Hand-over after the visit to a university's fish-farming laboratory.

They want a bench prototype of a soft robotic fish, with a small pH rig beside it. It is to show farmers how a robot could watch the water while it swims among the stock: the tail beat must change in proportion to the pH. The laboratory's technicians will build and repair the sets themselves, 5 a year.

**The fish**
- At most 400 mm long over the tail fin.
- Bends in a wave, not just at the tail: neck, body and tail each at least 25° either way from straight, and 30° for a rare fast start.
- A whole beat, to both sides and back, within 12 s in air.
- No motor or gear noise from the fish, which would unsettle the stock.
- Runs dry on a stand, with its works in view. An elastic skin will be drawn over it later, so it needs a fish's oval body line now.
- The stand must not fall when tilted by 15°.
- Any actuator can be changed with hand tools, without breaking a bond.

**The pH rig**
- Takes 1 mL/min of sample water at up to 0.2 bar, through silicone hose of 2.5 mm bore.
- Takes the laboratory's printed pH strips: 10 × 30 × 0.5 mm, with a 2.5 mm electrode centred 7 mm from one end and the contacts at the other.
- The water over the electrode is renewed within 3 s.

**The whole set**
- Runs on the laboratory's 5 V, 4 A plug-top supply, which has a 5.5 × 2.5 mm barrel plug. One switch stops fish and pumps.
- Uses at most 600 × 500 mm of bench, with the fish's swing.
- Weighs at most 1.5 kg.
- Stands on a bench that gets splashed.
- Keeps the laboratory's safety notice in view.

## Design

**What the fish has to do**

Three places must bend by 25° each way, so I design for 28° in swimming and 35° as a rare overdrive. The fish carries no payload. Its load is its own backbone, plus whatever resists on the far side. A beat may take 12 s, so the actuators can be slow, but they must be silent and small.

**Muscles instead of motors**

Three small servos would have torque to spare, but their gears whine. Air bellows need a pump, valves and a hose to each side. I choose nickel-titanium wires, which shorten when a current heats them. They work in three opposed pairs, one pair to each 85 mm segment of a springy backbone. The wire is the bowstring and the backbone is the bow, so there are no hinges or bearings.

Each muscle is a V of wire with two strands. At a working stress of 128 MPa, a 0.2 mm strand pulls 128 × 0.0314 mm² = 4.0 N, so a muscle pulls 8.0 N. The cold wire opposite yields at about 70 MPa and resists with 4.4 N.

**A backbone the wires can bend**

The backbone is one polycarbonate strip, 1 mm thick and 17 mm high. Its stiffness is 2350 × 17 × 1³ / 12 = 3330 N·mm². In the body segment, three 9 mm ribs leave 58 mm free, so 28° (0.489 rad) asks 3330 × 0.489 / 58 = 28 N·mm. The hot wire's mean lever is about 5.4 mm and the cold one's about 0.9 mm. The pull needed is (28 + 4.4 × 0.9) / 5.4 = 5.9 N of the 8.0 N. I estimate 6.1 N for the worst of the three segments.

With 0.15 mm wire a muscle gives 4.5 N and would need 5.6 N, so it stalls. A 0.25 mm wire would do too, in wider sleeves and crimps, but takes 1.56 times the heat for each stroke. A 0.5 mm strip would have an eighth of the stiffness, in twist as well, so the fin's weight would twist it eight times as far in a bend.

On a saddle, where its lever is 1.7 mm, a muscle gives 8.0 × 1.7 = 13.6 N·mm, and 11.2 × 1.7 = 19 N·mm at its peak. The stroke at 28° is about 2.6 mm with the slack, or 3.4% of the working wire. The wire repeats 4%. At 30° the stroke is at least 3.4 × 30 / 28 = 3.6%, but at 35° it is at least 4.3%.

**Holding a hot wire at both ends**

Each strand ends in a ring crimp on an M2 stud, clamped between two nuts that lock each other. Thread locker would craze the polycarbonate. The fold of the V runs round a phenolic bobbin, 6 mm across, which insulates it and bears the heat. A copper tube over the fold carries the current, so the tightly bent wire stays cold. The bobbin's screw stands in a slot with 2 mm of travel, which sets the tension. Right-hand muscles point aft and left-hand ones forward, so no screw serves two circuits.

Ribs 1, 3 and 5 carry crowned saddles, which hold the outer wire 1.1 mm off the strip. Higher saddles would use up stroke.

**Ribs, head and fin**

Five oval hoops, up to 90 mm high and 61 mm wide, give the skin its line. All five differ, and only five sets are built a year, so ribs and head are sintered in PA12 without tooling or supports. The hoops' walls are 2 mm, and 5 mm in rib 2, which carries the fish.

The ribs slide on from the tail. The backbone's ears get 1.5 mm lower from rib to rib, so each rib passes the ears behind its own seat and stops there. Ribs 1, 3 and 5 are bonded with epoxy. Ribs 2 and 4 cover eight of the twelve terminals, so they are held by two M2 screws each.

The fin is ABS, printed on its flat back. Its blade thins from 2.4 to 0.9 mm in five steps of two layers each.

**Driving six wires from 5 V**

Two boards stand in the head, on 8 mm standoffs either side of the backbone's plate, joined by a 2 × 8 header. One reads the pH and sets six pulse widths; the other switches the wires. A muscle of 5 ohms behind a 0.33 ohm shunt draws 5 / 5.33 = 0.94 A. Opposed muscles are interlocked, so at most three run, at 2.8 A. Two pumps add 0.6 A. The sum of 3.4 A is within the supply's 4 A, but too much for a sub-miniature toggle switch of 3 A, and the pumps would have to pause. I therefore fit a miniature one of 5 A, and they run on beside three muscles.

A twelve-core ribbon runs aft through eyes in the ribs. It bows out between them, to pay out when the fish bends. A four-core tether brings the pH signal in, and takes 5 V, ground and the pump command out to the breadboard. Cable ties behind the base's holes take a pull on the supply leads.

**A stand that stays up**

A 5 mm steel post holds the fish at rib 2. It stands 16 mm deep in the base and 28 mm deep in the rib, and a flat at its foot stops it from turning. The base is sintered nylon and light, so its floor is 2 mm stainless steel of about 100 g, on seven rubber feet. The toggle switch on the base cuts fish and pumps together.

**Letting the fin swing over the rig**

At 35° in body and tail, the fin's tip swings 85 sin 35° + 97 sin 70° = 140 mm to each side. The deck stands 4° askew and takes 217 mm of depth, so keeping it clear of that swing would bring the total to 280 + 217 = 497 mm of the 500 mm allowed. I put the deck partly under the swing instead. Its top lies at 33 mm, so the pump motors, which hang 28 mm below it, clear the bench by 5 mm. The fin's lower tip stands at 80 mm when straight. I estimate that it sags to 68 mm in a full bend, over a pump top at 63 mm; those 5 mm have to be tried before release.

The deck is MDF on two pine rails. It is varnished all over, in its holes too, as MDF swells where water gets in. It carries the notice, the breadboard with the pH amplifier, the pumps and the cell.

Breadboard and pump driver would lie open to splashes, so they get a cover of sintered PA12 with 2 mm walls. It goes on last, over the leads, and two screws hold it. Its left side is open for the leads, and its right wall stands close beside the breadboard, to leave the notice in view.

**A small cell for the pH strip**

A brass jet sends the sample straight down on the electrode. The chamber is 7 mm across inside its O-ring and 0.8 mm high, so it holds 31 µL, which 1 mL/min fills in 1.9 s. Block and lid are milled acrylic. The waste pump is the faster one, so the cell drains into a vented trap, and the pump can't suck on the strip.

**Building and mending it**

Base first, then the fish from head to tail: rib 1, the terminals as far as rib 2, ribs 2 and 3, the terminals under rib 4, and so on, with each wire laid in as its ribs go on. The fin, boards and head follow, and then the fish goes on its stand. Four muscles have their terminals under rib 2 or 4. To change one, unscrew that rib and slide it 20 mm aft, which clears the way for driver and socket. The neck's two muscles are reached with the head off; openings in the boards give access.

**Check against the brief**

- Length, 400 mm: met, 357 mm.
- 25° in swimming, 30° in a fast start: to be tested. The estimates give 28°, but 35° takes more stroke than the wire repeats, so the overdrive's end has to be worked out again.
- Beat within 12 s: to be tested. Two strokes of 1 s and two coolings of 3.2 s make 8.4 s for one segment, and the tail's lag adds about 1 s.
- No motor or gear noise: met, as the fish has neither. The rig's pumps do hum.
- Dry on a stand, works in view: met; the head hides the boards and the front end of one muscle.
- Body line for a skin: missed between ribs 4 and 5, where the tail's two leads bow up to 5 mm outside it, and again behind rib 5 (see below). Elsewhere the five ovals set it.
- Stand at 15° of tilt: to be tested; estimated to hold to about 25° with the fish straight, and less in a bend. The worst bend has to be worked out first, and the floor made heavier if it gives under 15°.
- Actuators changed with hand tools: met for all six.
- 1 mL/min at 0.2 bar: to be tested, for leaks. The pumps run on beside three muscles, as 2.8 + 0.6 = 3.4 A is within the ratings of supply and switch. The 10 mm strip fits its 10.2 mm bed, and the 2.5 mm hose grips 3 mm barbs.
- Renewal within 3 s: not shown. That time brings 1.6 chamber volumes, which leave a fifth of the old water if it mixes. The jet's flow over the electrode has to be tried with dye, and the chamber made smaller if it lags.
- Supply: the plug fits the 5.5 × 2.5 mm inlet. Muscles and running pumps take 3.4 A of 4 A; the boards' own current and the motors' starting current have yet to be added. One switch: met.
- Bench space: met, about 505 × 420 mm with hose ends and swing.
- Mass: about 1.2 kg by estimate; to be weighed.
- Beat in proportion to pH: to be tested with buffers.
- Splashes: partly met. The steel floor, the cell and the varnished deck stand water, and the cover shields the breadboard and pump driver from above, front, right and rear, but for a notch at the clip and a gap of 1 mm between the rear wall and the breadboard's top. A splash from the left can still reach them, where the leads go in. Switch, inlet, sensor plug, pump motors and the fish's electrics are open too, and rails and card are bare: they still need covers, seals or varnish.
- Notice: met once the card is printed; 144 × 94 mm of it lie free.

The model below still lacks four changes, which can alter printed parts and so hold up its release: the splash cover needs a left wall with openings for the leads and the side clip, the other open electrics need their covers or seals, the cell needs a bubble trap ahead of it, and the tail's two cores have to run inside the body line from rib 4 to the fin. Whether these cores then have slack enough for 35°, clear of the hot wires, has to be tried.

I accept some weak spots. Strip and wires have a finite life, which overdrive shortens, so both are looked at whenever the tension is reset. The strip alone doesn't straighten fully; the opposite muscle finishes the return. Not accepted, but open until the bubble trap is in: nothing removes bubbles ahead of the cell, whose passages are only 1 mm wide. The hoses before it hold about 370 × 4.9 mm² = 1.8 mL, so a change in the sample takes nearly two minutes to arrive. Sealing, buoyancy and righting in water remain to be solved with the skin.

design.py (build123d, millimetres) builds the pieces and their assembly, and ends with product, the parts list, where each made piece names the folder of its shop programs. Part 1 of 3:

FILE: design.py
"""Robotic fish with shape memory wire muscles, on its stand, with the board that carries its pH sensor."""

import math

from build123d import *


# Backbone. s runs aft along it from the nose; the fish is concave toward -y, its left side.
BODY_LENGTH = 300
SPINE_Z = 132  # the backbone's middle above the bench
STRIP_T = 1
STRIP_H = 17
BAYS = [(72, 96, 3), (112, 124, 3), (150, 168, 6), (184, 201, 6), (225, 244, 2), (260, 276, 2)]  # from, to, degrees that the wires hold it bent
EAR_H, EAR_STEP = 11, 1.5  # the ears are lower from rib to rib, so that each rib slides on from the tail as far as its own
EAR_L = (7.5, 4)  # in ribs 2 and 4; and in ribs 1, 3 and 5, under which the strip bends on
EAR_GUSSETS = (3, 1.2)  # front and rear
TONGUE_L = 11  # inside the fin's root
TONGUE_H = 12
PLATE_FRONT = (30, 12)  # the backbone's plate inside the head: s, half height
PLATE_REAR = (63, 27)
SLOT_W = STRIP_T + 0.3
M2_HOLE = 2.2

# Ribs: s, height of the front rim, height of the rear rim, drop of the middle below the backbone
RIBS = {1: (104, 84, 87, 4.5), 2: (138, 90, 90, 4), 3: (176, 81, 77, 2), 4: (213, 63, 58, 1.5), 5: (252, 41, 36, 0.5)}
RIB_S = {n: rib[0] for n, rib in RIBS.items()}
RIB_W, RIM_R = 9, 0.5
WALL = 2
STAND_WALL = 5  # of rib 2, which carries the fish
SLIM = 0.68  # width over height of every section
STRUT_T = 3.6
FORK_Z = 9  # the struts of ribs 2 and 4 hold the backbone by its ears, and leave its faces to the terminals
SCREWED_RIBS = (2, 4)  # unscrewed, they slide aft and lay the terminals bare, so that a muscle can be changed
RIB_SCREW_Z, RIB_LUG_T = 12, 4.5  # two screws from the right clamp the ears to lugs on the struts
DRIVER_WAY, SOCKET_WAY, TOOL_PLAY = 4.5, 6.5, 0.5  # room for a screwdriver with its M2 screw, and for the nuts' socket, with this play
SADDLE_H, SADDLE_CROWN, SADDLE_L, SADDLE_Z = 1.1, 0.15, 4, 6  # ribs 1, 3 and 5 keep the outer wire just off the backbone; any higher, they would cost stroke
DIVIDER_T, DIVIDER_Y = 1.2, 8  # a web on each saddle keeps the two slack strands apart
EYE_W, EYE_L, EYE_WALL = 1.6, 4, 1.2  # eyes in the ribs guide the muscles' leads clear of the hot wires
EYES = {  # rib, y and z of the lowest core, cores, foot that runs on into the hoop
    "first": (1, -2.6, -24.5, 10, 0), "second": (2, -5.8, -18.5, 6, 0), "third": (3, -2.6, -24.5, 6, 0), "fourth": (4, -15.8, -10, 2, 4),
    "loop": (1, 2.6, 22, 1, 0), "upper": (5, -8, 7.5, 1, 4), "lower": (5, -8, -8.5, 1, 4),
}

# Head
HEAD_L = 62
HEAD_DROP = 7
HEAD_OUTSIDE = [(0, 0), (2, 4.2), (9, 9.7), (21, 18), (36, 26.5), (50, 33), (HEAD_L, 37)]  # s, half height
HEAD_INSIDE = [(2.5, 0), (4, 3.2), (10, 8), (21, 15.9), (36, 24.6), (50, 31.2), (HEAD_L + 1, 35.6)]
KEEL_T = 5  # slotted web for the backbone's plate
KEEL_LIP, LEAD_IN = 4, 1
KEEPER_S, KEEPER_R = 65.5, 30.5  # two screws from the left hold the plate's wings to lugs on the head's rim
LUG_W, LUG_T, LUG_END = 6, 5, 69
INSERT_D, INSERT_L = 3, 4  # threaded insert M2
SMALL_PILOT, SMALL_CLEAR = 1.6, 2.4  # for 2.2 mm tapping screws
PILOT, CLEAR = 2.3, 3.2  # for 2.9 mm tapping screws

# Fin: x from its root
FIN_TAB = 13
FIN_T = 3.6
FIN_LEAD = [(12.5, STRIP_H / 2), (16, 17.5), (20.5, 26), (28, 34.5), (38, 42.5), (53, 52)]
FIN_TIP = (56.5, 48)
FIN_FORK = 44.5
FIN_BAND = 8  # the blade thins aft in five steps
FIN_BLADE, FIN_STEP = 2.4, 0.3
FIN_SEAM_W, FIN_SEAMS = 1.5, 4  # a vee runs along the foot of the first steps

# Muscles: a V of wire on each face of each segment. The right ones point aft and the left ones forward, so no screw serves two circuits.
SEGMENT = 85
WIRE_D = 0.2  # the thinnest stock size that bends the ribbed backbone fully against its cold opponent
SPAN = SEGMENT - 4  # anchor screws to apex screw
LAST_APEX = 296
ANCHOR_Z = 5.5
ANCHOR_OFF = 3  # anchors from the middle of ribs 2 and 4
APEX_OFF = SPAN + ANCHOR_OFF - (RIB_S[4] - RIB_S[2])  # the apex lies this far beyond the next of them
TENSION_TRAVEL = 2  # the apex screw is set in its slot to leave the cold wire 0.6 slack, which the bend to the other side takes up
LEFT, RIGHT = -1, 1
MUSCLES = [  # s of the anchors, side, turn of the upper and the lower solder tag
    (RIB_S[2] + APEX_OFF - SPAN, RIGHT, -45, 45),
    (RIB_S[2] - ANCHOR_OFF, LEFT, -45, 45),
    (RIB_S[2] + ANCHOR_OFF, RIGHT, -45, 45),
    (RIB_S[4] - ANCHOR_OFF, LEFT, -45, 45),
    (RIB_S[4] + ANCHOR_OFF, RIGHT, -45, 45),
    (RIB_S[4] - APEX_OFF + SPAN, LEFT, -140, 40),
]
NUT_H, THIN_NUT_H, LOCK_NUT_H, HEX_HEAD_H, M2_FLATS = 1.6, 1, 2.2, 1.4, 4  # ISO 4032, 4035, 10511 and 4017, M2
WASHER_D, WASHER_T = 5, 0.3  # ISO 7089, M2
TAG_T, TAG_RING, TAG_W, TAG_EYE = 0.3, 4.2, 2.2, 7.9  # M2 solder tag
BARREL_D, BARREL_FROM, BARREL_TO = 0.9, 2.5, 4.5  # the crimp's sleeve
CRIMP_NECK = 1.8  # between ring and sleeve; the wire's slanting pull bends it in each beat
WIRE_H = WASHER_T + THIN_NUT_H  # above the backbone's face: the wire leaves its crimp level with the seat of the ring
BOBBIN_D, BOBBIN_H, GROOVE_D, GROOVE_W = 6, 3.4, 4, 0.8  # the groove grips the fold's sleeve, so a slack wire stays in it
FOLD_D, FOLD_L = 0.5, 1  # a copper tube crimped over the fold takes its current, so the bent wire stays cold and does no work
FOLD_SLEEVE_D = 0.9  # silicone, over that tube only
SLEEVE_D, SLEEVE_BORE, SLEEVE_L = 0.26, 0.23, 23  # polyimide, from the tube's mouths on past the other muscles' terminals; so thin that the wire in it heats and works
FOLD_R = (GROOVE_D + FOLD_SLEEVE_D) / 2
BODY_AXIS = 175
NECK_AXIS, TAIL_AXIS = BODY_AXIS - SEGMENT, BODY_AXIS + SEGMENT
BEND = 35  # each way from straight, in a rare overdrive; 28 in swimming
COOLING = 3.2  # seconds that a wire takes in still air

# Boards, one on each side of the plate: s, and height above the head's axis
PCB_T = 1.2
PCB_EDGE = [(32, 12), (56, 26), (68, 26)]
PCB_HOLES = [(37, 0), (57, 17), (57, -17)]
STANDOFF_L = 8
STACK_S, STACK_PITCH, STACK_ROWS = 47, 2.54, 8  # 2 x 8 header from board to board
STACK_WINDOW = (6.4, 21.6)
RIBBON_AT, SIGNAL_AT, POWER_AT = -14, 5.5, -9  # sockets along the rear edge
SOCKET_S = PCB_EDGE[-1][0] - 0.8  # their mouths
RIBBON_SOCKET, RIBBON_PITCH = (16.8, 4.2, 3.4), 1.25  # Molex PicoBlade 53261, 12 ways: width, depth, height
SIGNAL_SOCKET, SIGNAL_PITCH = (9.9, 7.6, 4.8), 2  # JST PH, 4 ways, with pins through the board
POWER_SOCKET, POWER_PITCH = (7.4, 7, 6.1), 2.5  # JST XH, 2 ways, with pins through the board behind it
SIGNAL_WAYS, POWER_WAYS = ["PUMP", "+5V", "GND", "PH"], ["GND", "VIN"]  # from the lowest way up
SOCKET_WALL = 0.6
PLUG_GRIP = 0.04  # sprung contacts are drawn as a light interference
PLUG_OUT, SIGNAL_BOOT = 2.5, 14  # plugs stand out of their sockets

# Stand: the corners of the faceted base, and the facets between them
BASE_H = 63
CORNERS = {
    "t1": (-31, -10, BASE_H), "t2": (-15, -17, BASE_H), "t3": (9, -16, BASE_H), "t4": (50, -9, 54), "t5": (33, 13, BASE_H), "t6": (-2, 12, BASE_H),
    "m1": (-41, -11, 39), "m2": (-17, -26, 41), "m3": (6, -31, 42), "m4": (58, -11, 34),
    "m5": (44, 20, 36), "m6": (5, 30, 38), "m7": (-30, 18, 34),
    "b1": (-61, 9, 0), "b2": (-36, -32, 0), "b3": (5, -37, 0), "b4": (78, -21, 0),
    "b5": (65, 24, 0), "b6": (12, 48, 0), "b7": (-38, 38, 0),
}
FACETS = """t1 t2 t3 t5 t6, t3 t4 t5, b7 b6 b5 b4 b3 b2 b1, t1 m1 m2, t1 m2 t2, t2 m2 m3, t2 m3 t3, t3 m3 m4, t3 m4 t4, t4 m4 t5, m4 m5 t5, t5 m5 m6, t5 m6 t6,
    t6 m6 m7, t6 m7 t1, t1 m7 m1, m1 b1 b2, m1 b2 m2, m2 b2 b3, m2 b3 m3, m3 b3 b4, m3 b4 m4, m4 b4 b5, m4 b5 m5, m5 b5 b6, m5 b6 m6, m6 b6 b7, m6 b7 m7, m7 b7 b1, m7 b1 m1"""
ROOM_CENTRE, ROOM_SCALE = (5, 3, 0), (0.94, 0.9, 0.95)  # the hollow is the same shape, smaller
RIM_Z, RIM_H, FLOOR_T, PILLAR_D, FLOOR_PILOT_L = 0.8, 1, 2, 7, 12  # the steel floor steadies the stand
FOOT_D, FOOT_TIP_D, FLOOR_Z = 10, 8.4, 3  # rubber feet under the floor's corners
FEET = [(-28, -21), (5, -25), (59, -11), (53, 16), (10, 34), (-31, 26), (-45, 7)]
FLOOR_SCREWS, PILLAR_TURNS = [(-14, -22), (30, -20), (34, 22), (-18, 28)], (-97, -78, 66, 101)
PANEL_T = 3  # wall under the switch, the inlet and the pumps' lead
SWITCH_THREAD, SWITCH_BUSH_L, SWITCH_NUT_H = 6, 9, 2  # a miniature switch; sub-miniature ones carry only 3 A
SWITCH_CASE, SWITCH_PIN_L, SWITCH_PITCH = (13, 8, 9.5), 4, 4.7
LEVER_PIVOT, LEVER_L, LEVER_TILT = 7.5, 10, 12.5  # up is on; off presses the stand onto its feet
SWITCH_AT = ("m4 b4 b5", (64, -4, 18))
INLET_AT = ("m6 b6 b7", (-3, 37, 20))
BARREL_PLUG_D, INLET_NUT_H = 5.5, 4.3  # DC plug 5.5 x 2.5
PUMP_LEAD_AT, PUMP_LEAD_D = ("m7 b7 b1", (-41, 22, 13)), 3.2
LEAD_HOLE, LEAD_HOLE_D = (-10, -7), 5
CABLE_TIE_BUNDLE = PUMP_LEAD_D  # a tie lies behind each lead's hole and takes a pull on it
CABLE_TIE_W = 2.5  # strap width
CABLE_TIE_T = 1  # strap thickness
CABLE_TIE_HEAD_L = 5  # head length, along the strap
CABLE_TIE_HEAD_W = 4.7  # width over all, across the head or its screw eye
CABLE_TIE_HEAD_H = 3.6  # head height, outward from the bundle
CABLE_TIE_HOLE = 0  # screw hole in the eye, 0 without one
CABLE_TIE_EYE_T = 0  # thickness of the eye, 0 without one
TIE_Z = BASE_H * ROOM_SCALE[2] - CABLE_TIE_HEAD_W / 2
POST_D, POST_PLAY, POST_CHAMFER = 5, 0.15, 0.4  # steel under its paint, since a printed post so thin would break at a knock
POST_FOOT, POST_TOP = BASE_H - 16, SPINE_Z - 21  # the roof of its socket in rib 2 stays below the backbone's ears
POST_FLAT, POST_FLAT_L = 1.8, 10  # the flat at its foot keeps the fish from turning
POST_SCREW_Z, POST_THREAD = SPINE_Z - 26, 2

# Sensor rig: x from its left end, y from its rear edge
RIG = Rot(0, 0, -4) * Pos(-114, -71, 0)
DECK_L, DECK_T = 394, 9  # varnished all over, in its holes too
DECK_W, DECK_Z = 190, 33  # so low that the fin, which droops to z = 68 in a full bend, passes over the pumps
RAIL_T, RAIL_H, RAIL_HOLE_D, RAIL_HOLE_Y = 18, DECK_Z - DECK_T, 10, -100
RAIL_X = (29, DECK_L - RAIL_T / 2)  # the left rail leaves room for the clamp's jaw
WOOD_PILOT, WOOD_HEAD, RAIL_PILOT_L = 2, 6, 14  # for 3 mm wood screws
RAIL_SCREWS = [(x, y) for x in RAIL_X for y in (-84, 12 - DECK_W)]
SPARE_HOLES = [(333, -4), (343, -3), (390, -30)]
CARD_AT, CARD_L, CARD_W, CARD_T = (103, -47), 200, 94, 0.5
CARD_Z = DECK_Z + CARD_T
CELL_AT = (206, -152)
BLOCK_L, BLOCK_W, BLOCK_H, BLOCK_R = 46, 18, 11, 2
BLOCK_SCREW_X, BLOCK_EDGE_R, SINK_D, SINK_H = 18.5, 1, 6, 2.5
LID_W, LID_T, LID_R = 24, 5, 2
LID_SCREWS, LID_THREAD, LID_PITCH, LID_CLEAR = (18, 13), 2.5, 0.45, 2.7  # four M2.5, so far apart along x and y
SENSOR_W, SENSOR_L, SENSOR_T, SENSOR_PAST = 10, 30, 0.5, 7  # against the end of its bed, the strip has its electrode under the jet
SENSOR_BED, BED_RELIEF = SENSOR_W + 0.2, 3  # the cutter runs out into the bed's corners
RING_D, RING_CORD, CHAMBER_H = 7, 1, 0.8  # O-ring round a chamber of 30 microlitres
RING_SEAT = RING_D + 2 * RING_CORD - 0.2  # it grips the ring when the lid is lifted
TUBE_D, TUBE_BORE = 3, 1  # the brass tube of jet, couplers and drain nipple
BARB_TIP_D, BARB_ROOT_D, BARB_CONE, BARB_CREST, BARB_END = 2.3, 2.5, 2, 2.3, 3.5  # diameters, and lengths from the tip
JET_L, COUPLER_L = 36, 16
JET_SEAT, JET_THREAD_L, JET_PITCH = LID_T - CHAMBER_H, 8, 0.5  # the jet is screwed through the lid, M3 on PTFE tape, and locked by its nut
JET_NUT, JET_WASHER = (5.5, 2.4), (7, 3.2, 0.5)  # ISO 4032 M3: flats, height; PTFE washer: outside, bore, thickness
SEAT_D = TUBE_D + 0.1  # with room for glue
DRAIN_Y, DRAIN_Z, DRAIN_D, DRAIN_SEAT = 2.9, 2.7, 1, 5
NIPPLE_L, SPIGOT_D, SPIGOT_PLAY = 7, 2, 0.04
TRAP_AT, TRAP_D, TRAP_H, TRAP_PEG = (208, -103), 13, 23, 6
TRAP_CAP_H, TRAP_NECK_H, TRAP_SEAT, TRAP_PORT_Z = 6, 12, 5, 5
OVERFLOW_Z, OVERFLOW_TURN = 13, -25  # the overflow vents the trap, so that the faster waste pump can't suck on the cell
DIP_D, DIP_BORE, DIP_Z = 2.4, 1.4, 3.5
FEED_AT, FEED_D, FEED_H, FEED_SCREW_X, FEED_FLANGE_T = (356, -24), 30, 20, 21, 4
WASTE_AT, WASTE_D, WASTE_H, WASTE_SCREW_X, WASTE_FOOT_H = (279, -36), 30, 16, 29.5, 9
WASTE_POSTS, WASTE_POST_D, WASTE_EAR_T = (37, 21), 6.8, 2  # the cover is screwed to four posts, so far apart along x and y
PUMP_TUBE_R, FEED_TUBE_Z, WASTE_TUBE_Z = 8, 13, 20  # the tube's loop round the rollers
MOTOR_D, MOTOR_L, MOTOR_HOLE = 24, 28, 26
BREADBOARD_AT, BREADBOARD = (30, -30), (50, 56, 9)
BREADBOARD_Z = CARD_Z + BREADBOARD[2]
DRIVER_AT, DRIVER = (19, -92), (25, 44, 1.6)
DRIVER_HOLES, DRIVER_SPACER = [(-10, -19.5), (-10, 19.5), (6.5, 19.5)], (5, 2.7, 3)  # spacer: outside, bore, height
CAPACITORS = [(-6.5, -15.5), (0.5, -15.5), (0, 9)]
CLIP_X, CLIP_W, CLIP_GRIP = 48, 9, DECK_T + CARD_T + BREADBOARD[2]
CLAMP_Y, CLAMP_W, CLAMP_PIVOT = -36, 8, -22
PAD, PAD_Y, PAD_SQUEEZE, PAD_PEG = (CLIP_W, 6, 2), -5, 0.2, (5, 1.5, 4)  # the pad's peg shows in a window of the jaw
AMPLIFIER_H, JUMPER_H = 23, 15
COVER_L, COVER_W, COVER_H = 59, 119, 55  # splash cover, from the deck's rear left corner
COVER_NOTCH = (CLIP_W + 3, 25)  # for the spring clip
COVER_SCREWS, COVER_LUG = [(64, -106), (10, -124)], 11  # clear of card and rail
HEADER_H, HEADER_PIN, HEADER_PIN_L, HEADER_WALL = 2.5, 0.64, 6, (1, 5, 11)  # polarised header for the tether: the plug's ribs straddle its wall
ROWS = {"PUMP": -2, "+5V": -1, "GND": 0, "PH": 1}  # of the breadboard, for the tether's cores
HOSE_D, FEED_HOSE_D, OVERFLOW_HOSE_D, HOSE_BORE, HOSE_GRIP = 4, 4.5, 3.5, 2.5, 5
FEED_WAY = [(223, -152, 100), (265, -153, 68), (297, -151, 36), (325, -148, 36), (341, -110, 38)]
SAMPLE_END = (DECK_L, -70, 35.5)
SUCTION_WAY = [(219, -94, 103), (252, -79, 73), (280, -67, 57)]
WASTE_WAY = [(280, -66, 46), (298, -76, 40), (328, -97, 36), (358, -107, 36), (DECK_L, -108, 36)]
OVERFLOW_WAY = [(227, -68, 35), (238, -36, 35), (254, 4, 35), (282, 33, 20), (323, 70, 2), (400, 93, 2), (436, 79, 2)]

# Wiring
CORE_D = 0.8
# The ribbon's lowest core: an eye, or s, y, z. Between the eyes it bows out to the left, and these loops pay out in a bend to the right.
RIBBON_WAY = [(78, -17, -22), (89, -14, -20), "first", (115, -10, -21), (126, -12, -17.5), "second", (151, -12, -19), (162, -10, -21.5), "third", (188, -15, -18.5), (200, -21, -13), "fourth"]
BRANCHES = [  # for each core, the last eye that it shares with the ribbon, and its own way on to its tag. A lead crosses a wire only at the terminals, or outside its sweep.
    ("fourth", [(227, -21, -2.5), (239, -18, 5), "upper", (266, -11, 7.5), (278, -7, 12), (287, -3, 14)]),
    ("fourth", [(227, -22, -8), (239, -18, -7.5), "lower", (264, -12, -9), (273, -8, -14)]),
    ("third", [(189, -5, -20), (200, 3, -19), (207, 8, -13), (209, 9, 0), (209, 8, 13), (215, 5, 18)]),
    ("third", [(189, -6, -19), (200, 2, -18), (211, 6, -19), (219, 5, -16)]),
    ("third", [(188, -13, -16), (200, -13, -14), (211, -11, -8), (215, -11, 3), (213, -10, 14), (207, -6, 16)]),
    ("third", [(188, -10, -16), (197, -8, -16)]),
    ("first", [(115, -5, -18), (125, 3, -18), (132, 8, -13), (134, 9, 0), (134, 8, 13), (140, 5, 18)]),
    ("first", [(115, -6, -17), (125, 2, -16), (136, 7, -18), (144, 6, -16)]),
    (None, [(82, -7, -16), (88, 4, -15), (84, 13, -5), (79, 13, 8), (83, 9, 19), (93, 5, 22), "loop", (112, 3, 19), (119, -4, 13)]),
    ("first", [(115, -8, -14), (123, -7, -15)]),
    (None, [(78, -8, -14), (80, 1, -14), (75, 8, -8), (73, 8, 4), (75, 6, 12)]),
    (None, [(78, -8, -12), (79, 1, -12), (76, 5, -12)]),
]
RIBBON_COLOURS = ["orange", "yellow", "#5f8a8a", "#5a70b0", "#7070b0", "#c8c0d8", "#5a70b0", "#8088a8", "#4a70d0", "#c8c0d8", "red", "black"]
POWER_WAY = [(84, 11, -19), (104, 7, -28), (118, 2, -40)]
POWER_COLOURS = {"VIN": "red", "GND": "blue"}
TETHER_D, TETHER_COLOURS = 1, {"PUMP": "orange", "+5V": "red", "GND": "#8090a0", "PH": "#6a90d8"}
TETHER_WAY = [(-45, -26, 132), (-34, -35, 129), (-23, -38, 121), (-13, -40, 111), (-10, -39, 98), (-12, -36, 78), (-19, -32, 56), (-26, -31, 42), (-40, -35, 35), (-53, -39, 34), (-69, -43, 41), (-89, -54, 55), (-103, -56, 58)]
TAPES, TAPE_L = (2, 7, 11), 14  # tape begins at these points of the tether
FLAG = (8, 5, 0.3)  # labels on the ribbon's outer cores
PUMP_LEAD_WAY = [(-55, 27, 11), (-62, 16, 13), (-65, 2, 23), (-72, -15, 35), (-90, -35, 46), (-119, -50, 56)]

UP, DOWN = (Align.CENTER, Align.CENTER, Align.MIN), (Align.CENTER, Align.CENTER, Align.MAX)
FLIP = Rot(180, 0, 0)


# ---- Places along the fish

def along(s, root=0):
    """The backbone's frame at s, seen from its frame at root: x aft, z up."""
    if root:
        return along(root).inverse() * along(s)
    place, reached = Location(), 0
    for start, end, angle in BAYS:
        if s > start:
            radius, bent = (end - start) / math.radians(angle), min(s, end) - start
            place *= Pos(start - reached, -radius) * Rot(0, 0, -angle * bent / (end - start)) * Pos(0, radius)
            reached = start + bent
    return place * Pos(s - reached, 0)


def station(s):
    return Pos(0, 0, SPINE_Z) * along(s, RIB_S[2])


def face(s, side, z=0, out=0):
    """On one face of the backbone: y up, z outward."""
    return station(s) * Rot(0, 0, 90 + 90 * side) * Pos(0, -STRIP_T / 2 - out, z) * Rot(90, 0, 0)


def terminal(s, side, z=0, out=0):
    """The same place, with x the way that the muscles of that face point, and y down."""
    return face(s, side, z, out) * Rot(0, 0, 180)


def slot_of(s, side):
    """The middle of the slot for a muscle's apex screw."""
    return min(s + side * SPAN, LAST_APEX)


def apex_of(s, side):
    """Where the apex screw stands in its slot with the wire taut."""
    apex = slot_of(s, side)
    for _ in range(3):
        apex += side * (abs(slot_of(s, side) - s) - (face(apex, side, out=WIRE_H).position - face(s, side, out=WIRE_H).position).length)
    return apex


def chord(s, side):
    """From the mouths of a muscle's crimps to its bobbin."""
    start = (terminal(s, side, out=WIRE_H) * Pos(BARREL_TO, 0)).position
    way = face(apex_of(s, side), side, out=WIRE_H).position - start
    return Plane(start, x_dir=way, z_dir=Vector(0, 0, 1).cross(way)).location


def on_board(side, s=0, up=0, out=0):
    return face(s, side, up - HEAD_DROP, STANDOFF_L + out)


def socket_place(side, up):
    """On the rear edge of a board: y aft, z outward."""
    return on_board(side, SOCKET_S, up, PCB_T) * Rot(0, 0, 90 * side)


def socket_way(side, up, size, pitch, ways, k, boot=PLUG_OUT):
    """Where a lead leaves the k-th way of a plug, counted from below."""
    return on_board(side, SOCKET_S, up + (k - (ways - 1) / 2) * pitch, PCB_T + size[2] / 2) * Pos(-side * boot, 0)


def facet_plane(facet, near):
    """On a facet of the base, next to a point: z outward, x level."""
    a, b, c = (Vector(CORNERS[name]) for name in facet.split())
    normal = (b - a).cross(c - a).normalized()
    return Plane(Vector(near) - normal * normal.dot(Vector(near) - a), x_dir=normal.cross(Vector(0, 0, 1)), z_dir=normal)


# ---- Backbone: one strip of 1 mm polycarbonate, cut flat

def ear_top(n):
    return STRIP_H / 2 + EAR_H - (n - 1) * EAR_STEP


def both_edges(half):
    """An outline from its upper half, which runs aft."""
    return [(s, -z) for s, z in half] + half[::-1]


def backbone_blank():
    """The backbone in the flat: x is s, y is up."""
    edge, (front_gusset, rear_gusset) = STRIP_H / 2, EAR_GUSSETS
    with BuildSketch() as blank:
        Polygon(*both_edges([(STACK_S, edge), (BODY_LENGTH, edge)]), align=None)
        for n, s in RIB_S.items():  # ears
            front, rear, top = s - RIB_W / 2, s - RIB_W / 2 + EAR_L[n % 2], ear_top(n)
            Polygon(*both_edges([(front - front_gusset, edge), (front, (edge + top) / 2), (front, top), (rear, top), (rear, edge + rear_gusset), (rear + rear_gusset, edge)]), align=None)
        with Locations(*[(RIB_S[n], way * RIB_SCREW_Z) for n in SCREWED_RIBS for way in (-1, 1)]):
            Circle(M2_HOLE / 2, mode=Mode.SUBTRACT)
        with Locations((0, -HEAD_DROP)):  # the plate that carries head and boards, and its wings
            Polygon(*both_edges([PLATE_FRONT, PLATE_REAR]), align=None)
            wing_top, wing_root = KEEPER_R + LUG_W / 2, PLATE_REAR[1] - 7
            for way in (-1, 1):
                wing = [(HEAD_L, wing_root), (PLATE_REAR[0], wing_root), (LUG_END, wing_top - LUG_W), (LUG_END, wing_top), (HEAD_L, wing_top)]
                Polygon(*[(s, way * z) for s, z in wing][::way], align=None)
            with Locations(*PCB_HOLES, (KEEPER_S, KEEPER_R), (KEEPER_S, -KEEPER_R)):
                Circle(M2_HOLE / 2, mode=Mode.SUBTRACT)
            with Locations((STACK_S, 0)):
                RectangleRounded(*STACK_WINDOW, 1, mode=Mode.SUBTRACT)
        with Locations((BODY_LENGTH, 0)):  # the tongue for the fin
            RectangleRounded(2 * TONGUE_L, TONGUE_H, 1.5)
        for s, side, *_ in MUSCLES:
            with Locations((s, ANCHOR_Z), (s, -ANCHOR_Z)):
                Circle(M2_HOLE / 2, mode=Mode.SUBTRACT)
            with Locations((slot_of(s, side), 0)):
                SlotCenterToCenter(TENSION_TRAVEL, M2_HOLE, mode=Mode.SUBTRACT)
    return blank.sketch


def make_backbone():
    blank, limits = backbone_blank(), [0, *(s for bay in BAYS for s in bay[:2]), 2 * BODY_LENGTH]
    with BuildPart() as backbone:
        for front, rear in zip(limits[::2], limits[1::2]):  # straight under ribs and screws
            with BuildSketch(Plane(along(front, RIB_S[2]) * Pos(-front, 0) * Rot(90, 0, 0))):
                add(blank)
                with Locations(((front + rear) / 2, 0)):
                    Rectangle(rear - front, 100, mode=Mode.INTERSECT)
            extrude(amount=STRIP_T / 2, both=True)
        for front, rear, angle in BAYS:  # sprung between them
            with BuildSketch(Plane(along(front, RIB_S[2]) * Plane.YZ.location)):
                Rectangle(STRIP_T, STRIP_H)
            centre = along(front, RIB_S[2]) * Pos(0, -(rear - front) / math.radians(angle))
            revolve(axis=Axis(centre.position, (0, 0, -1)), revolution_arc=angle)
    return backbone.part


# ---- Printed body

def make_rib(n):
    _, front, rear, drop = RIBS[n]
    rims, screwed = ((-RIB_W / 2, front / 2), (RIB_W / 2, rear / 2)), n in SCREWED_RIBS
    wall = STAND_WALL if n == 2 else WALL
    eyes = [(y, z + (cores - 1) * CORE_D / 2, EYE_W + (cores - 1) * CORE_D, foot) for rib, y, z, cores, foot in EYES.values() if rib == n]
    with BuildPart() as room:
        for x, half in rims:
            with BuildSketch(Plane.YZ.offset(x)):
                with Locations((0, -drop)):
                    Ellipse(SLIM * half - wall, half - wall)
        loft()
        with BuildSketch(Plane.YZ):  # blocks for the eyes
            for y, z, height, foot in eyes:
                with Locations((y - foot / 2, z)):
                    RectangleRounded(EYE_W + 2 * EYE_WALL + foot, height + 2 * EYE_WALL, EYE_WALL)
        extrude(amount=EYE_L / 2, both=True, mode=Mode.SUBTRACT)
    with BuildPart() as rib:
        for x, half in rims:  # hoop
            with BuildSketch(Plane.YZ.offset(x)):
                with Locations((0, -drop)):
                    Ellipse(SLIM * half, half)
        loft()
        fillet(rib.faces().filter_by(GeomType.PLANE).edges(), RIM_R)
        add(room.part, mode=Mode.SUBTRACT)
        with BuildSketch(Plane.XZ):  # struts above and below the backbone
            Polygon(*[(x, way * (half - WALL / 2) - drop) for way in (-1, 1) for x, half in rims[::-way]], align=None)
            Rectangle(RIB_W, 2 * (FORK_Z if screwed else SADDLE_Z), mode=Mode.SUBTRACT)
        extrude(amount=STRUT_T / 2, both=True)
        if screwed:
            with BuildSketch(Plane.XZ.offset(STRIP_T / 2)):  # lugs on the left of the ears
                Rectangle(RIB_W, 2 * (ear_top(n) + WALL))
                Rectangle(RIB_W, 2 * FORK_Z, mode=Mode.SUBTRACT)
            extrude(amount=RIB_LUG_T)
        else:
            crest = STRIP_T / 2 + SADDLE_H
            with BuildSketch():  # a crowned saddle on each side
                with BuildLine():
                    for side in (LEFT, RIGHT):
                        ThreePointArc((-SADDLE_L / 2, side * (crest - SADDLE_CROWN)), (0, side * crest), (SADDLE_L / 2, side * (crest - SADDLE_CROWN)))
                        Line((side * SADDLE_L / 2, SADDLE_CROWN - crest), (side * SADDLE_L / 2, crest - SADDLE_CROWN))
                make_face()
            extrude(amount=SADDLE_Z, both=True)
            with BuildSketch():  # dividers
                RectangleRounded(SADDLE_L, 2 * DIVIDER_Y, 1.5)
            extrude(amount=DIVIDER_T / 2, both=True)
        with BuildSketch(Plane.XZ.offset((STRIP_T if screwed else SLOT_W) / 2)):  # the slot passes the next rib's ears, and its shoulders stop on this one's; a screwed rib's is open to the right
            Rectangle(RIB_W, 2 * ear_top(n + 1) + 0.6)
            with Locations(((EAR_L[n % 2] - RIB_W) / 2, 0)):
                Rectangle(EAR_L[n % 2], 2 * ear_top(n) + 0.2)
        extrude(amount=-(STRUT_T if screwed else SLOT_W), mode=Mode.SUBTRACT)
        with BuildSketch():  # lead-in at its front
            Polygon((-RIB_W / 2, -SLOT_W / 2 - 0.3), (SLOT_W / 2 + 0.3 - RIB_W / 2, 0), (-RIB_W / 2, SLOT_W / 2 + 0.3), align=None)
        extrude(amount=ear_top(n) + 0.1, both=True, mode=Mode.SUBTRACT)
        with BuildSketch(Plane.YZ):  # eyes
            for y, z, height, _ in eyes:
                with Locations((y, z)):
                    RectangleRounded(EYE_W, height, EYE_W / 4)
        extrude(amount=EYE_L / 2, both=True, mode=Mode.SUBTRACT)
        if screwed:
            with Locations(Plane.XZ):
                with GridLocations(0, 2 * RIB_SCREW_Z, 1, 2):  # seats for the inserts, and the driver's way through the far side of the hoop
                    Cylinder(INSERT_D / 2, STRIP_T / 2 + RIB_LUG_T, align=UP, mode=Mode.SUBTRACT)
                    Cylinder(DRIVER_WAY / 2, front, align=DOWN, mode=Mode.SUBTRACT)
        if n == 2:  # socket for the post
            bottom, top = WALL / 2 - drop - front / 2, POST_TOP - SPINE_Z
            with BuildSketch(Plane.XY.offset(bottom)):
                Rectangle(RIB_W, POST_D + 2 * WALL)
            extrude(amount=top + WALL - bottom)
            with Locations((0, 0, top)):
                Cylinder(POST_D / 2 + POST_PLAY, front / 2, align=DOWN, mode=Mode.SUBTRACT)
            with Locations(Plane.YZ.offset(RIB_W / 2)):
                with Locations((0, POST_SCREW_Z - SPINE_Z)):
                    Hole(SMALL_CLEAR / 2, RIB_W)
    return rib.part


def ogive(rows, slim):
    """An oval cone along the head's axis, round at its tip."""
    with BuildLine() as profile:
        Spline(*rows, tangents=[(0, 1), (1, 0.3)], tangent_scalars=[0.9, 1])
    with BuildPart() as cone:
        for part in (0.01, 0.03, 0.06, 0.1, 0.15, 0.22, 0.3, 0.4, 0.5, 0.6, 0.7, 0.8, 0.9, 1):
            s, half, _ = profile.line @ part
            with BuildSketch(Plane.YZ.offset(s)):
                with Locations((0, -HEAD_DROP)):
                    Ellipse(slim * half, half)
        loft()
    return cone.part


def make_head():
    (s0, half0), (s1, half1) = PLATE_FRONT, PLATE_REAR
    outside, inside = ogive(HEAD_OUTSIDE, SLIM), ogive(HEAD_INSIDE, SLIM - 0.015)
    side, rim = Plane.XZ.shift_origin((0, 0, -HEAD_DROP)), Plane.YZ.offset(HEAD_L).shift_origin((HEAD_L, 0, -HEAD_DROP))
    with BuildPart() as room:
        add(inside)
        with BuildSketch(side):  # keel
            Rectangle(3 * HEAD_L, 100)
            Polygon((s0, KEEL_LIP - half0), (s1, KEEL_LIP - half1), (s1, half1 - KEEL_LIP), (s0, half0 - KEEL_LIP), (s0 - half0, 0), align=None, mode=Mode.SUBTRACT)
        extrude(amount=KEEL_T / 2, both=True, mode=Mode.SUBTRACT)
        with BuildSketch(rim):  # roots of the lugs
            with Locations(((STRIP_T + LUG_T) / 2, 0)):
                with GridLocations(0, 2 * KEEPER_R + 4, 1, 2):
                    Rectangle(LUG_T, LUG_W + 4)
        extrude(amount=-HEAD_L, mode=Mode.SUBTRACT)
    with BuildPart() as head:
        add(outside)
        add(room.part, mode=Mode.SUBTRACT)
        with BuildSketch(side):  # slot for the plate
            Polygon(*both_edges([(s0, half0 + 0.1), (s1, half1 + 0.1)]), align=None)
        extrude(amount=SLOT_W / 2, both=True, mode=Mode.SUBTRACT)
        with BuildSketch(side):  # its lead-in, along both lips
            Polygon(*both_edges([(s0, half0 - KEEL_LIP), (s1, half1 - KEEL_LIP)]), align=None)
            offset(amount=SLOT_W / 2 + LEAD_IN, kind=Kind.INTERSECTION)
        extrude(amount=SLOT_W / 2 + LEAD_IN, both=True, taper=45, mode=Mode.SUBTRACT)
        near, far = STRIP_T / 2, STRIP_T / 2 + LUG_T
        with BuildSketch(*[Plane.XY.offset(up - HEAD_DROP) for up in (-KEEPER_R, KEEPER_R)]):  # lugs
            Polygon((HEAD_L, near), (LUG_END - LEAD_IN, near), (LUG_END, near + LEAD_IN), (LUG_END, far), (HEAD_L, far), align=None)
        extrude(amount=LUG_W / 2, both=True)
        with Locations(side):
            with Locations((KEEPER_S, -KEEPER_R), (KEEPER_S, KEEPER_R)):
                Cylinder(INSERT_D / 2, far, align=DOWN, mode=Mode.SUBTRACT)
    return head.part


def make_fin():
    back = Plane.XZ.offset(-FIN_T / 2)
    with BuildPart() as fin:
        with BuildSketch(back):  # crescent
            with BuildLine():
                Spline(*FIN_LEAD)
                Line(FIN_LEAD[-1], FIN_TIP)
                mirror(about=Plane.XZ)
                ThreePointArc(FIN_TIP, (FIN_FORK, 0), (FIN_TIP[0], -FIN_TIP[1]))
                Line(FIN_LEAD[0], (FIN_LEAD[0][0], -FIN_LEAD[0][1]))
            make_face()
        extrude(amount=FIN_BLADE, dir=(0, -1, 0))
        steps = [(FIN_TAB + band * FIN_BAND, FIN_T / 2 - FIN_BLADE + band * FIN_STEP) for band in range(1, 6)]
        with BuildSketch():
            with Locations(*steps):
                Rectangle(60, FIN_T, align=(Align.MIN, Align.MAX))
            with Locations(*steps[:FIN_SEAMS]):
                Polygon((-0.6 * FIN_SEAM_W, -FIN_STEP), (0.4 * FIN_SEAM_W, -FIN_STEP), (0.4 * FIN_SEAM_W, 0), (0, FIN_STEP), align=None)
        extrude(amount=60, both=True, mode=Mode.SUBTRACT)
        Box(FIN_TAB, FIN_T, STRIP_H, align=(Align.MIN, Align.CENTER, Align.CENTER))  # root tab
        Box(TONGUE_L + 0.4, SLOT_W, TONGUE_H + 0.3, align=(Align.MIN, Align.CENTER, Align.CENTER), mode=Mode.SUBTRACT)
    return fin.part


# ---- Muscles

# Where the outer wires pass over their saddles, seen from their crimps. The body's sets the shape of all three, whose slack is drawn taken up
CREST = (chord(*MUSCLES[2][:2]).inverse() * face(RIB_S[3], RIGHT, out=SADDLE_H + WIRE_D)).position


def fold_place(side, span=SPAN):
    """The middle of a muscle's fold, seen from its crimps."""
    reach = span - BARREL_TO
    return Pos(reach, 0) * Rot(0, math.degrees(math.atan2(CREST.Z, reach - CREST.X)) if side == RIGHT else 0, 0)


def strand_at(back, up, span=SPAN):
    """A point of the upper or lower strand, so far back from where it leaves the bobbin; about the fold's middle."""
    lean = math.asin((ANCHOR_Z - FOLD_R) / (span - BARREL_TO))
    return Vector(FOLD_R * math.sin(lean) - back * math.cos(lean), up * (FOLD_R * math.cos(lean) + back * math.sin(lean)))


def make_muscle_wire(side, span=SPAN):
    fold, reach = fold_place(side, span), span - BARREL_TO
    with BuildPart() as wire:
        with BuildLine() as path:
            for up in (-1, 1):
                end = (-0.5, up * ANCHOR_Z)
                touch, crest = ((fold * Pos(strand_at(back, up, span))).position for back in (0, reach - CREST.X))
                if side == RIGHT:
                    FilletPolyline(end, crest, touch, radius=20)
                else:
                    Line(end, touch)
            ThreePointArc(touch, (fold * Pos(FOLD_R, 0)).position, (touch.X, -touch.Y, touch.Z))
        with BuildSketch(Plane(path.wire() @ 0, z_dir=path.wire() % 0)):
            Circle(WIRE_D / 2)
        sweep(path=path.wire())
    return wire.part


def sleeve_place(up, span):
    """On the upper or lower strand, where it leaves the bobbin: z along it."""
    return Plane(strand_at(0, up, span), z_dir=strand_at(1, up, span) - strand_at(0, up, span)).location


def make_fold_cover(outside, bore):
    with BuildPart() as cover:
        with BuildLine() as path:
            leg = Line(strand_at(FOLD_L, 1), strand_at(0, 1))
            ThreePointArc(strand_at(0, 1), (FOLD_R, 0), strand_at(0, -1))
            Line(strand_at(0, -1), strand_at(FOLD_L, -1))
        with BuildSketch(Plane(leg @ 0, z_dir=leg % 0)):
            Circle(outside / 2)
            Circle(bore / 2, mode=Mode.SUBTRACT)
        sweep(path=path.wire())
    return cover.part


def make_crimp():
    with BuildPart() as crimp:
        with BuildSketch():
            Circle(TAG_RING / 2)
            Rectangle(BARREL_FROM + 0.5, CRIMP_NECK, align=(Align.MIN, Align.CENTER))
            Circle(M2_HOLE / 2, mode=Mode.SUBTRACT)
        extrude(amount=TAG_T)
        with Locations(Plane.YZ.offset(BARREL_FROM)):
            Cylinder(BARREL_D / 2, BARREL_TO - BARREL_FROM, align=UP)
            Cylinder(WIRE_D / 2 + 0.02, BARREL_TO - BARREL_FROM, align=UP, mode=Mode.SUBTRACT)
    return crimp.part


def make_solder_tag():
    with BuildPart() as tag:
        with BuildSketch():
            Circle(TAG_RING / 2)
            SlotCenterPoint((TAG_EYE / 2, 0), (TAG_EYE, 0), TAG_W)
            Circle(M2_HOLE / 2, mode=Mode.SUBTRACT)
            with Locations((TAG_EYE, 0)):
                Circle(0.5, mode=Mode.SUBTRACT)
        extrude(amount=TAG_T)
    return tag.part


def make_bobbin():
    with BuildPart() as bobbin:
        with BuildSketch(Plane.XZ):
            with Locations((M2_HOLE / 2, 0)):
                Rectangle((BOBBIN_D - M2_HOLE) / 2, BOBBIN_H, align=(Align.MIN, Align.MIN))
            with Locations((GROOVE_D / 2, WIRE_H)):
                Rectangle(BOBBIN_D, GROOVE_W, align=(Align.MIN, Align.CENTER), mode=Mode.SUBTRACT)
        revolve(axis=Axis.Z)
    return bobbin.part


# ---- Boards and connectors

STACK_PINS = [(column * STACK_PITCH / 2, ((STACK_ROWS - 1) / 2 - row) * STACK_PITCH) for row in range(STACK_ROWS) for column in (-1, 1)]
BOARD_GAP = 2 * STANDOFF_L + STRIP_T


def board_outline(side):
    """Seen from the parts' side, about the stacking header."""
    half = [(side * (STACK_S - s), up) for s, up in PCB_EDGE]
    return (half + [(x, -y) for x, y in half[::-1]])[::side]


def board_openings(side):
    """Middle, length, width and corner radius of the ways for tools: to the tension screw of the neck's left muscle, and on the right to the nuts of the other's anchors"""
    way = SOCKET_WAY if side == LEFT else DRIVER_WAY
    openings = [((side * (STACK_S - slot_of(*MUSCLES[1][:2])), HEAD_DROP), way + TENSION_TRAVEL, way, (way - TOOL_PLAY) / 2)]
    if side == RIGHT:
        edge = PCB_EDGE[-1][0]
        openings += [((STACK_S - edge, HEAD_DROP), 2 * (edge - MUSCLES[0][0]) + SOCKET_WAY, 2 * ANCHOR_Z + SOCKET_WAY, (SOCKET_WAY - TOOL_PLAY) / 2)]
    return openings


def board_blank(side):
    with BuildSketch() as blank:
        Polygon(*board_outline(side), align=None)
        for middle, *size in board_openings(side):
            with Locations(middle):
                RectangleRounded(*size, mode=Mode.SUBTRACT)
    return blank.sketch


def make_board(side):
    blank = board_blank(side)
    with BuildPart() as board:
        with BuildSketch():
            add(blank)
            with Locations(*[(side * (STACK_S - s), up) for s, up in PCB_HOLES]):
                Circle(M2_HOLE / 2, mode=Mode.SUBTRACT)
            with Locations(*STACK_PINS):
                Circle(0.5, mode=Mode.SUBTRACT)
        extrude(amount=PCB_T)
    return board.part


def make_controller_board():
    return make_board(LEFT)


def make_driver_board():
    return make_board(RIGHT)

def make_stack_header():
    with BuildPart() as header:
        Box(2 * STACK_PITCH, STACK_ROWS * STACK_PITCH, BOARD_GAP - 8.5, align=DOWN)
        with BuildSketch(Plane.XY.offset(PCB_T + 1)):
            with Locations(*STACK_PINS):
                Rectangle(0.64, 0.64)
        extrude(amount=-(PCB_T + 1 + BOARD_GAP - 2.5))
    return header.part


def make_stack_socket():
    with BuildPart() as socket:
        Box(2 * STACK_PITCH, STACK_ROWS * STACK_PITCH, 8.5, align=DOWN)
        with Locations(*[(x, y, -8.5) for x, y in STACK_PINS]):
            Box(0.7, 0.7, 6.5, align=UP, mode=Mode.SUBTRACT)
        with Locations(*STACK_PINS):
            Box(0.3, 0.6, PCB_T + 1, align=UP)
    return socket.part


def make_socket(width, depth, height):
    with BuildPart() as socket:
        Box(width, depth, height, align=(Align.CENTER, Align.MAX, Align.MIN))
        with Locations((0, 0, height / 2)):
            Box(width - 2 * SOCKET_WALL, depth - 1, height - 2 * SOCKET_WALL, align=(Align.CENTER, Align.MAX, Align.CENTER), mode=Mode.SUBTRACT)
            Box(width / 3, depth - 1, height, align=(Align.CENTER, Align.MAX, Align.MIN), mode=Mode.SUBTRACT)  # keyway
    return socket.part


def make_plug(width, depth, height, boot=PLUG_OUT):
    with BuildPart() as plug:
        with BuildSketch(Plane.XZ):
            with Locations((0, height / 2)):
                Rectangle(width - 2 * SOCKET_WALL + PLUG_GRIP, height - 2 * SOCKET_WALL + PLUG_GRIP)
                Rectangle(width / 3 - 0.2, height / 2, align=(Align.CENTER, Align.MIN))  # key
        extrude(amount=depth - 1)
        with BuildSketch(Plane.XZ):
            with Locations((0, height / 2)):
                RectangleRounded(min(width - 2 * SOCKET_WALL, 8.5) if boot > PLUG_OUT else width - SOCKET_WALL, height - SOCKET_WALL, 0.8)
        extrude(amount=-boot)
    return plug.part


def make_standoff(stud):
    with BuildPart() as standoff:
        with BuildSketch():
            RegularPolygon(M2_FLATS / 2, 6, major_radius=False)
        extrude(amount=STANDOFF_L)
        with Locations((0, 0, STANDOFF_L)):
            Hole(1, 4 if stud else STANDOFF_L)
        if stud:
            Cylinder(1, stud, align=DOWN)
    return standoff.part


def make_pan_screw(d, length, head_d, head_h, point=0):
    with BuildPart() as screw:
        Cylinder(head_d / 2, head_h, align=UP)
        fillet(screw.edges().group_by(Axis.Z)[-1], head_h / 2)
        with Locations((0, 0, head_h)):
            for turn in (0, 90):  # cross recess
                Box(head_d / 2, head_d / 8, head_h / 2, rotation=(0, 0, turn), align=DOWN, mode=Mode.SUBTRACT)
        Cylinder(d / 2, length - point, align=DOWN)
        if point:
            with Locations((0, 0, -length)):
                Cone(d / 10, d / 2, point, align=UP)
    return screw.part


def make_wood_screw():
    with BuildPart() as screw:
        with BuildSketch(Plane.XZ):
            Polygon((0, 0), (0, -20), (0.1, -20), (1.5, -16.4), (1.5, -1.5), (3, 0), align=None)
        revolve(axis=Axis.Z)
    return screw.part


def make_hex_screw():
    with BuildPart() as screw:
        with BuildSketch():
            RegularPolygon(M2_FLATS / 2, 6, major_radius=False)
        extrude(amount=HEX_HEAD_H)
        Cylinder(1, 6, align=DOWN)
    return screw.part


def make_nut(thread, flats, height):
    with BuildPart() as nut:
        with BuildSketch():
            RegularPolygon(flats / 2, 6, major_radius=False)
            Circle(thread / 2, mode=Mode.SUBTRACT)
        extrude(amount=height)
    return nut.part


def make_lock_nut():
    with BuildPart() as nut:
        with BuildSketch():
            RegularPolygon(M2_FLATS / 2, 6, major_radius=False)
        extrude(amount=NUT_H)
        Cylinder(M2_FLATS / 2 - 0.1, LOCK_NUT_H, align=UP)  # collar round the nylon ring
        Hole(1)
    return nut.part


def make_ring(outside, bore, height):
    with BuildPart() as ring:
        Cylinder(outside / 2, height, align=UP)
        Hole(bore / 2)
    return ring.part


def make_insert():
    with BuildPart() as insert:
        Cylinder(INSERT_D / 2, INSERT_L, align=DOWN)
        Hole(1)
    return insert.part


# ---- Stand

def rock(factors=(1, 1, 1)):
    corner = {name: Vector(*(c + (v - c) * f for v, c, f in zip(at, ROOM_CENTRE, factors))) for name, at in CORNERS.items()}
    return Solid(Shell([Face(Wire.make_polygon([corner[name] for name in facet.split()])) for facet in FACETS.split(",")])).fix()


def make_base():
    seats = (  # M6 switch, M12 inlet and the pumps' lead: plane, hole, flat behind it
        (facet_plane(*SWITCH_AT), SWITCH_THREAD + 0.2, 16), (facet_plane(*INLET_AT), 12.2, 18), (facet_plane(*PUMP_LEAD_AT), PUMP_LEAD_D + 0.4, 15))
    rim = section(rock(), Plane.XY.offset(RIM_Z + RIM_H))  # it ends square, just clear of the bench
    with BuildPart() as room:
        add(rock(ROOM_SCALE))
        with BuildSketch(Plane.XY.offset(FLOOR_Z + FLOOR_T)):  # pillars for the floor's screws, run into the wall
            for screw, turn in zip(FLOOR_SCREWS, PILLAR_TURNS):
                with Locations(Pos(*screw) * Rot(0, 0, turn) * Pos(10, 0)):
                    SlotCenterToCenter(20, PILLAR_D)
        extrude(amount=BASE_H, mode=Mode.SUBTRACT)
        with Locations((0, 0, POST_FOOT - 2)):  # boss for the post, and its webs
            Cylinder(POST_D + 1, BASE_H, align=UP, mode=Mode.SUBTRACT)
            for turn in (0, 90):
                Box(WALL, 150, BASE_H, rotation=(0, 0, turn), align=UP, mode=Mode.SUBTRACT)
        for plane, _, flat in seats:
            with Locations(plane):
                Cylinder(flat / 2, PANEL_T, align=DOWN, mode=Mode.SUBTRACT)
    with BuildPart() as base:
        add(rock())
        extrude(rim, amount=BASE_H, both=True, mode=Mode.INTERSECT)
        split(bisect_by=Plane.XY.offset(RIM_Z))
        add(room.part, mode=Mode.SUBTRACT)
        for plane, hole, flat in seats:
            with Locations(plane):
                Hole(hole / 2, PANEL_T + 1)
            with Locations(plane.offset(-PANEL_T)):
                Cylinder(flat / 2, 4, align=DOWN, mode=Mode.SUBTRACT)
        with BuildSketch(Plane.XY.offset(POST_FOOT)):
            Circle(POST_D / 2 + POST_PLAY)
            split(bisect_by=Plane.YZ.offset(POST_FLAT + POST_PLAY), keep=Keep.BOTTOM)
        extrude(amount=BASE_H, mode=Mode.SUBTRACT)
        with Locations((0, 0, BASE_H)):
            Hole(POST_D / 2 + POST_PLAY, BASE_H - POST_FOOT - POST_FLAT_L + 0.5)
        with Locations((*LEAD_HOLE, BASE_H)):
            CounterSinkHole(LEAD_HOLE_D / 2, LEAD_HOLE_D / 2 + 0.6, 6, 90)
        with Locations(*[(x, y, FLOOR_Z + FLOOR_T) for x, y in FLOOR_SCREWS]):
            Cylinder(PILOT / 2, FLOOR_PILOT_L, align=UP, mode=Mode.SUBTRACT)
    return base.part


def floor_blank():
    level = section(rock(ROOM_SCALE), Plane.XY.offset(FLOOR_Z + FLOOR_T))
    with BuildSketch() as blank:
        add(Pos(0, 0, -FLOOR_Z - FLOOR_T) * level)
        offset(amount=-0.4, kind=Kind.INTERSECTION)
        with Locations(*FLOOR_SCREWS):
            Circle(CLEAR / 2, mode=Mode.SUBTRACT)
    return blank.sketch


def make_base_floor():
    blank = floor_blank()
    with BuildPart() as floor:
        extrude(blank, amount=FLOOR_T, dir=(0, 0, 1))
    return floor.part


def make_foot():
    with BuildPart() as foot:
        Cone(FOOT_TIP_D / 2, FOOT_D / 2, FLOOR_Z, align=DOWN)
    return foot.part


def make_post():
    with BuildPart() as post:
        Cylinder(POST_D / 2, POST_TOP - POST_FOOT, align=UP)
        chamfer(post.edges().filter_by(GeomType.CIRCLE), POST_CHAMFER)
        with Locations((POST_FLAT, 0, 0)):
            Box(POST_D, POST_D, POST_FLAT_L, align=(Align.MIN, Align.CENTER, Align.MIN), mode=Mode.SUBTRACT)
        with Locations(Plane.YZ):
            with Locations((0, POST_SCREW_Z - POST_FOOT)):
                Hole(POST_THREAD / 2)
    return post.part


def make_cable_tie_tie():
    r = CABLE_TIE_BUNDLE / 2
    with BuildPart() as tie:
        with Locations((-r - CABLE_TIE_T / 2, 0, -r - CABLE_TIE_HEAD_H / 2)):
            Box(CABLE_TIE_HEAD_L, CABLE_TIE_HEAD_W, CABLE_TIE_HEAD_H)
            fillet(tie.edges().filter_by(Axis.Z), CABLE_TIE_HEAD_L / 5)
            fillet(tie.faces().sort_by(Axis.Z)[0].edges(), CABLE_TIE_T / 3)
            Box(CABLE_TIE_T * 2, CABLE_TIE_W + 0.6, CABLE_TIE_HEAD_H, mode=Mode.SUBTRACT)  # the slot for the tail
            Box(CABLE_TIE_T, CABLE_TIE_W, CABLE_TIE_HEAD_H)  # the tail, cut flush
        with BuildSketch(Plane.XZ):  # the strap leaves the head sideways and comes back down into it
            Circle(r + CABLE_TIE_T)
            with Locations((-(r + CABLE_TIE_T) / 2, -(r + CABLE_TIE_T) / 2)):
                Rectangle(r + CABLE_TIE_T, r + CABLE_TIE_T)
            Circle(r, mode=Mode.SUBTRACT)
            with Locations((-r / 2, -r / 2)):
                Rectangle(r, r, mode=Mode.SUBTRACT)
        extrude(amount=CABLE_TIE_W / 2, both=True)
        if CABLE_TIE_HOLE:  # the screw eye below the head, its back flush with the head's side, so that the tail runs along the wall
            with BuildSketch(Plane((-r - CABLE_TIE_T / 2 - CABLE_TIE_HEAD_L / 2, 0, -r - CABLE_TIE_HEAD_H - CABLE_TIE_HOLE), (0, 1, 0), (1, 0, 0))):
                Circle(CABLE_TIE_HOLE)
                with Locations((0, CABLE_TIE_HOLE / 2 + 0.5)):
                    Rectangle(1.4 * CABLE_TIE_HOLE, CABLE_TIE_HOLE + 1)
                Circle(CABLE_TIE_HOLE / 2, mode=Mode.SUBTRACT)
            extrude(amount=CABLE_TIE_EYE_T)
    return tie.part


def make_switch():
    with BuildPart() as bush:
        Cylinder(SWITCH_THREAD / 2, SWITCH_BUSH_L, align=UP)
        chamfer(bush.edges().group_by(Axis.Z)[-1], 0.3)
        Box(*SWITCH_CASE, align=DOWN)
        with Locations((-SWITCH_PITCH, 0, -SWITCH_CASE[2]), (0, 0, -SWITCH_CASE[2])):
            Box(0.5, 1.5, SWITCH_PIN_L, align=DOWN)  # terminals
        with Locations((0, 0, LEVER_PIVOT - 1.9)):
            Cylinder(1.75, SWITCH_BUSH_L, align=UP, mode=Mode.SUBTRACT)
    return bush.part


def make_switch_lever():
    with BuildPart() as lever:
        with Locations(Location((0, 0, LEVER_PIVOT), (0, -LEVER_TILT, 0))):
            Sphere(1.7)
            Cone(0.8, 1.2, LEVER_L, align=UP)
            with Locations((0, 0, LEVER_L)):
                Sphere(1.2)
    return lever.part


def make_inlet():
    with BuildPart() as inlet:
        Cylinder(6, 14, align=DOWN)
        Cylinder(6.9, 2, align=UP)
        with Locations((0, 0, 2)):
            Cylinder(BARREL_PLUG_D / 2, 10, align=DOWN, mode=Mode.SUBTRACT)
        with Locations((0, 0, -14), (-4, 0, -14)):
            Box(0.4, 2.2, 4.5, align=DOWN)  # tags
    return inlet.part


# ---- Sensor rig

DECK_PILOTS = [(at[0] + way * x, at[1]) for at, x in ((CELL_AT, BLOCK_SCREW_X), (FEED_AT, FEED_SCREW_X), (WASTE_AT, WASTE_SCREW_X)) for way in (-1, 1)] + COVER_SCREWS
DRIVER_PILOTS = [(DRIVER_AT[0] + x, DRIVER_AT[1] + y) for x, y in DRIVER_HOLES]
LID_HOLES = [(x * LID_SCREWS[0] / 2, y * LID_SCREWS[1] / 2) for x, y in ((-1, -1), (1, -1), (1, 1), (-1, 1))]


def make_deck():
    with BuildPart() as deck:
        Box(DECK_L, DECK_W, DECK_T, align=(Align.MIN, Align.MAX, Align.MAX))
        with Locations(FEED_AT, WASTE_AT):
            Hole(MOTOR_HOLE / 2)
        with Locations(TRAP_AT):
            Hole(TRAP_PEG / 2)
        with Locations(*DECK_PILOTS, *SPARE_HOLES):
            Hole(WOOD_PILOT / 2)
        with Locations(*DRIVER_PILOTS):
            Hole(SMALL_PILOT / 2)
        with Locations(*RAIL_SCREWS):
            CounterSinkHole(CLEAR / 2, WOOD_HEAD / 2, counter_sink_angle=90)
    return deck.part


def make_rail():
    with BuildPart() as rail:
        Box(RAIL_T, DECK_W, RAIL_H, align=(Align.CENTER, Align.MAX, Align.MIN))
        with Locations(*[(0, y, RAIL_H) for _, y in RAIL_SCREWS[:2]]):
            Cylinder(WOOD_PILOT / 2, RAIL_PILOT_L, align=DOWN, mode=Mode.SUBTRACT)
        with Locations(Plane.YZ):
            with Locations((RAIL_HOLE_Y, RAIL_H / 2)):
                Hole(RAIL_HOLE_D / 2)
    return rail.part


def card_blank():
    with BuildSketch() as blank:
        Rectangle(CARD_L, CARD_W)
        with Locations(*[(x - CARD_AT[0], y - CARD_AT[1]) for x, y in DRIVER_PILOTS[1:]]):  # for the pump driver's rear spacers
            Circle(DRIVER_SPACER[0] / 2 + 0.5, mode=Mode.SUBTRACT)
    return blank.sketch


def make_card():
    blank = card_blank()
    with BuildPart() as card:
        extrude(blank, amount=CARD_T)
    return card.part


def make_cell_block():
    with BuildPart() as block:
        with BuildSketch():
            RectangleRounded(BLOCK_L, BLOCK_W, BLOCK_R)
        extrude(amount=-BLOCK_H)
        fillet(block.edges().group_by(Axis.Z)[-1], BLOCK_EDGE_R)
        with BuildSketch():  # bed of the sensor strip, with its end stop
            with Locations((0, SENSOR_PAST)):
                Rectangle(SENSOR_BED, BLOCK_W, align=(Align.CENTER, Align.MAX))
            with Locations((0, SENSOR_PAST - BED_RELIEF / 2)):
                with GridLocations(SENSOR_BED, 0, 2, 1):
                    Circle(BED_RELIEF / 2)
        extrude(amount=-SENSOR_T, mode=Mode.SUBTRACT)
        with GridLocations(2 * BLOCK_SCREW_X, 0, 2, 1):
            CounterBoreHole(CLEAR / 2, SINK_D / 2, SINK_H)
        with Locations(*LID_HOLES):
            Hole(LID_THREAD / 2)
    return block.part


def make_cell_lid():
    with BuildPart() as lid:
        with BuildSketch():
            RectangleRounded(LID_W, LID_W, LID_R)
            with Locations(*LID_HOLES):
                Circle(LID_CLEAR / 2, mode=Mode.SUBTRACT)
            Circle(TUBE_D / 2, mode=Mode.SUBTRACT)  # tapped for the jet
        extrude(amount=LID_T)
        Cylinder(RING_SEAT / 2, CHAMBER_H, align=UP, mode=Mode.SUBTRACT)
        with Locations((0, DRAIN_Y, 0)):  # the drain rises, then runs out at the back
            Cylinder(DRAIN_D / 2, DRAIN_Z + DRAIN_D / 2, align=UP, mode=Mode.SUBTRACT)
        with Locations(Location((0, LID_W / 2, DRAIN_Z), (90, 0, 0))):
            Cylinder(DRAIN_D / 2, LID_W / 2 - DRAIN_Y, align=UP, mode=Mode.SUBTRACT)
            Cylinder(SPIGOT_D / 2, DRAIN_SEAT, align=UP, mode=Mode.SUBTRACT)
    return lid.part


def barb(tip, way=1):
    """Diameters and heights of a hose barb, rising, that points up if way is 1."""
    steps = [(TUBE_D, BARB_END), (BARB_ROOT_D, BARB_END), (BARB_ROOT_D, BARB_CREST), (TUBE_D, BARB_CREST), (TUBE_D, BARB_CONE), (BARB_TIP_D, 0)]
    return [(d, tip - way * back) for d, back in steps[::way]]
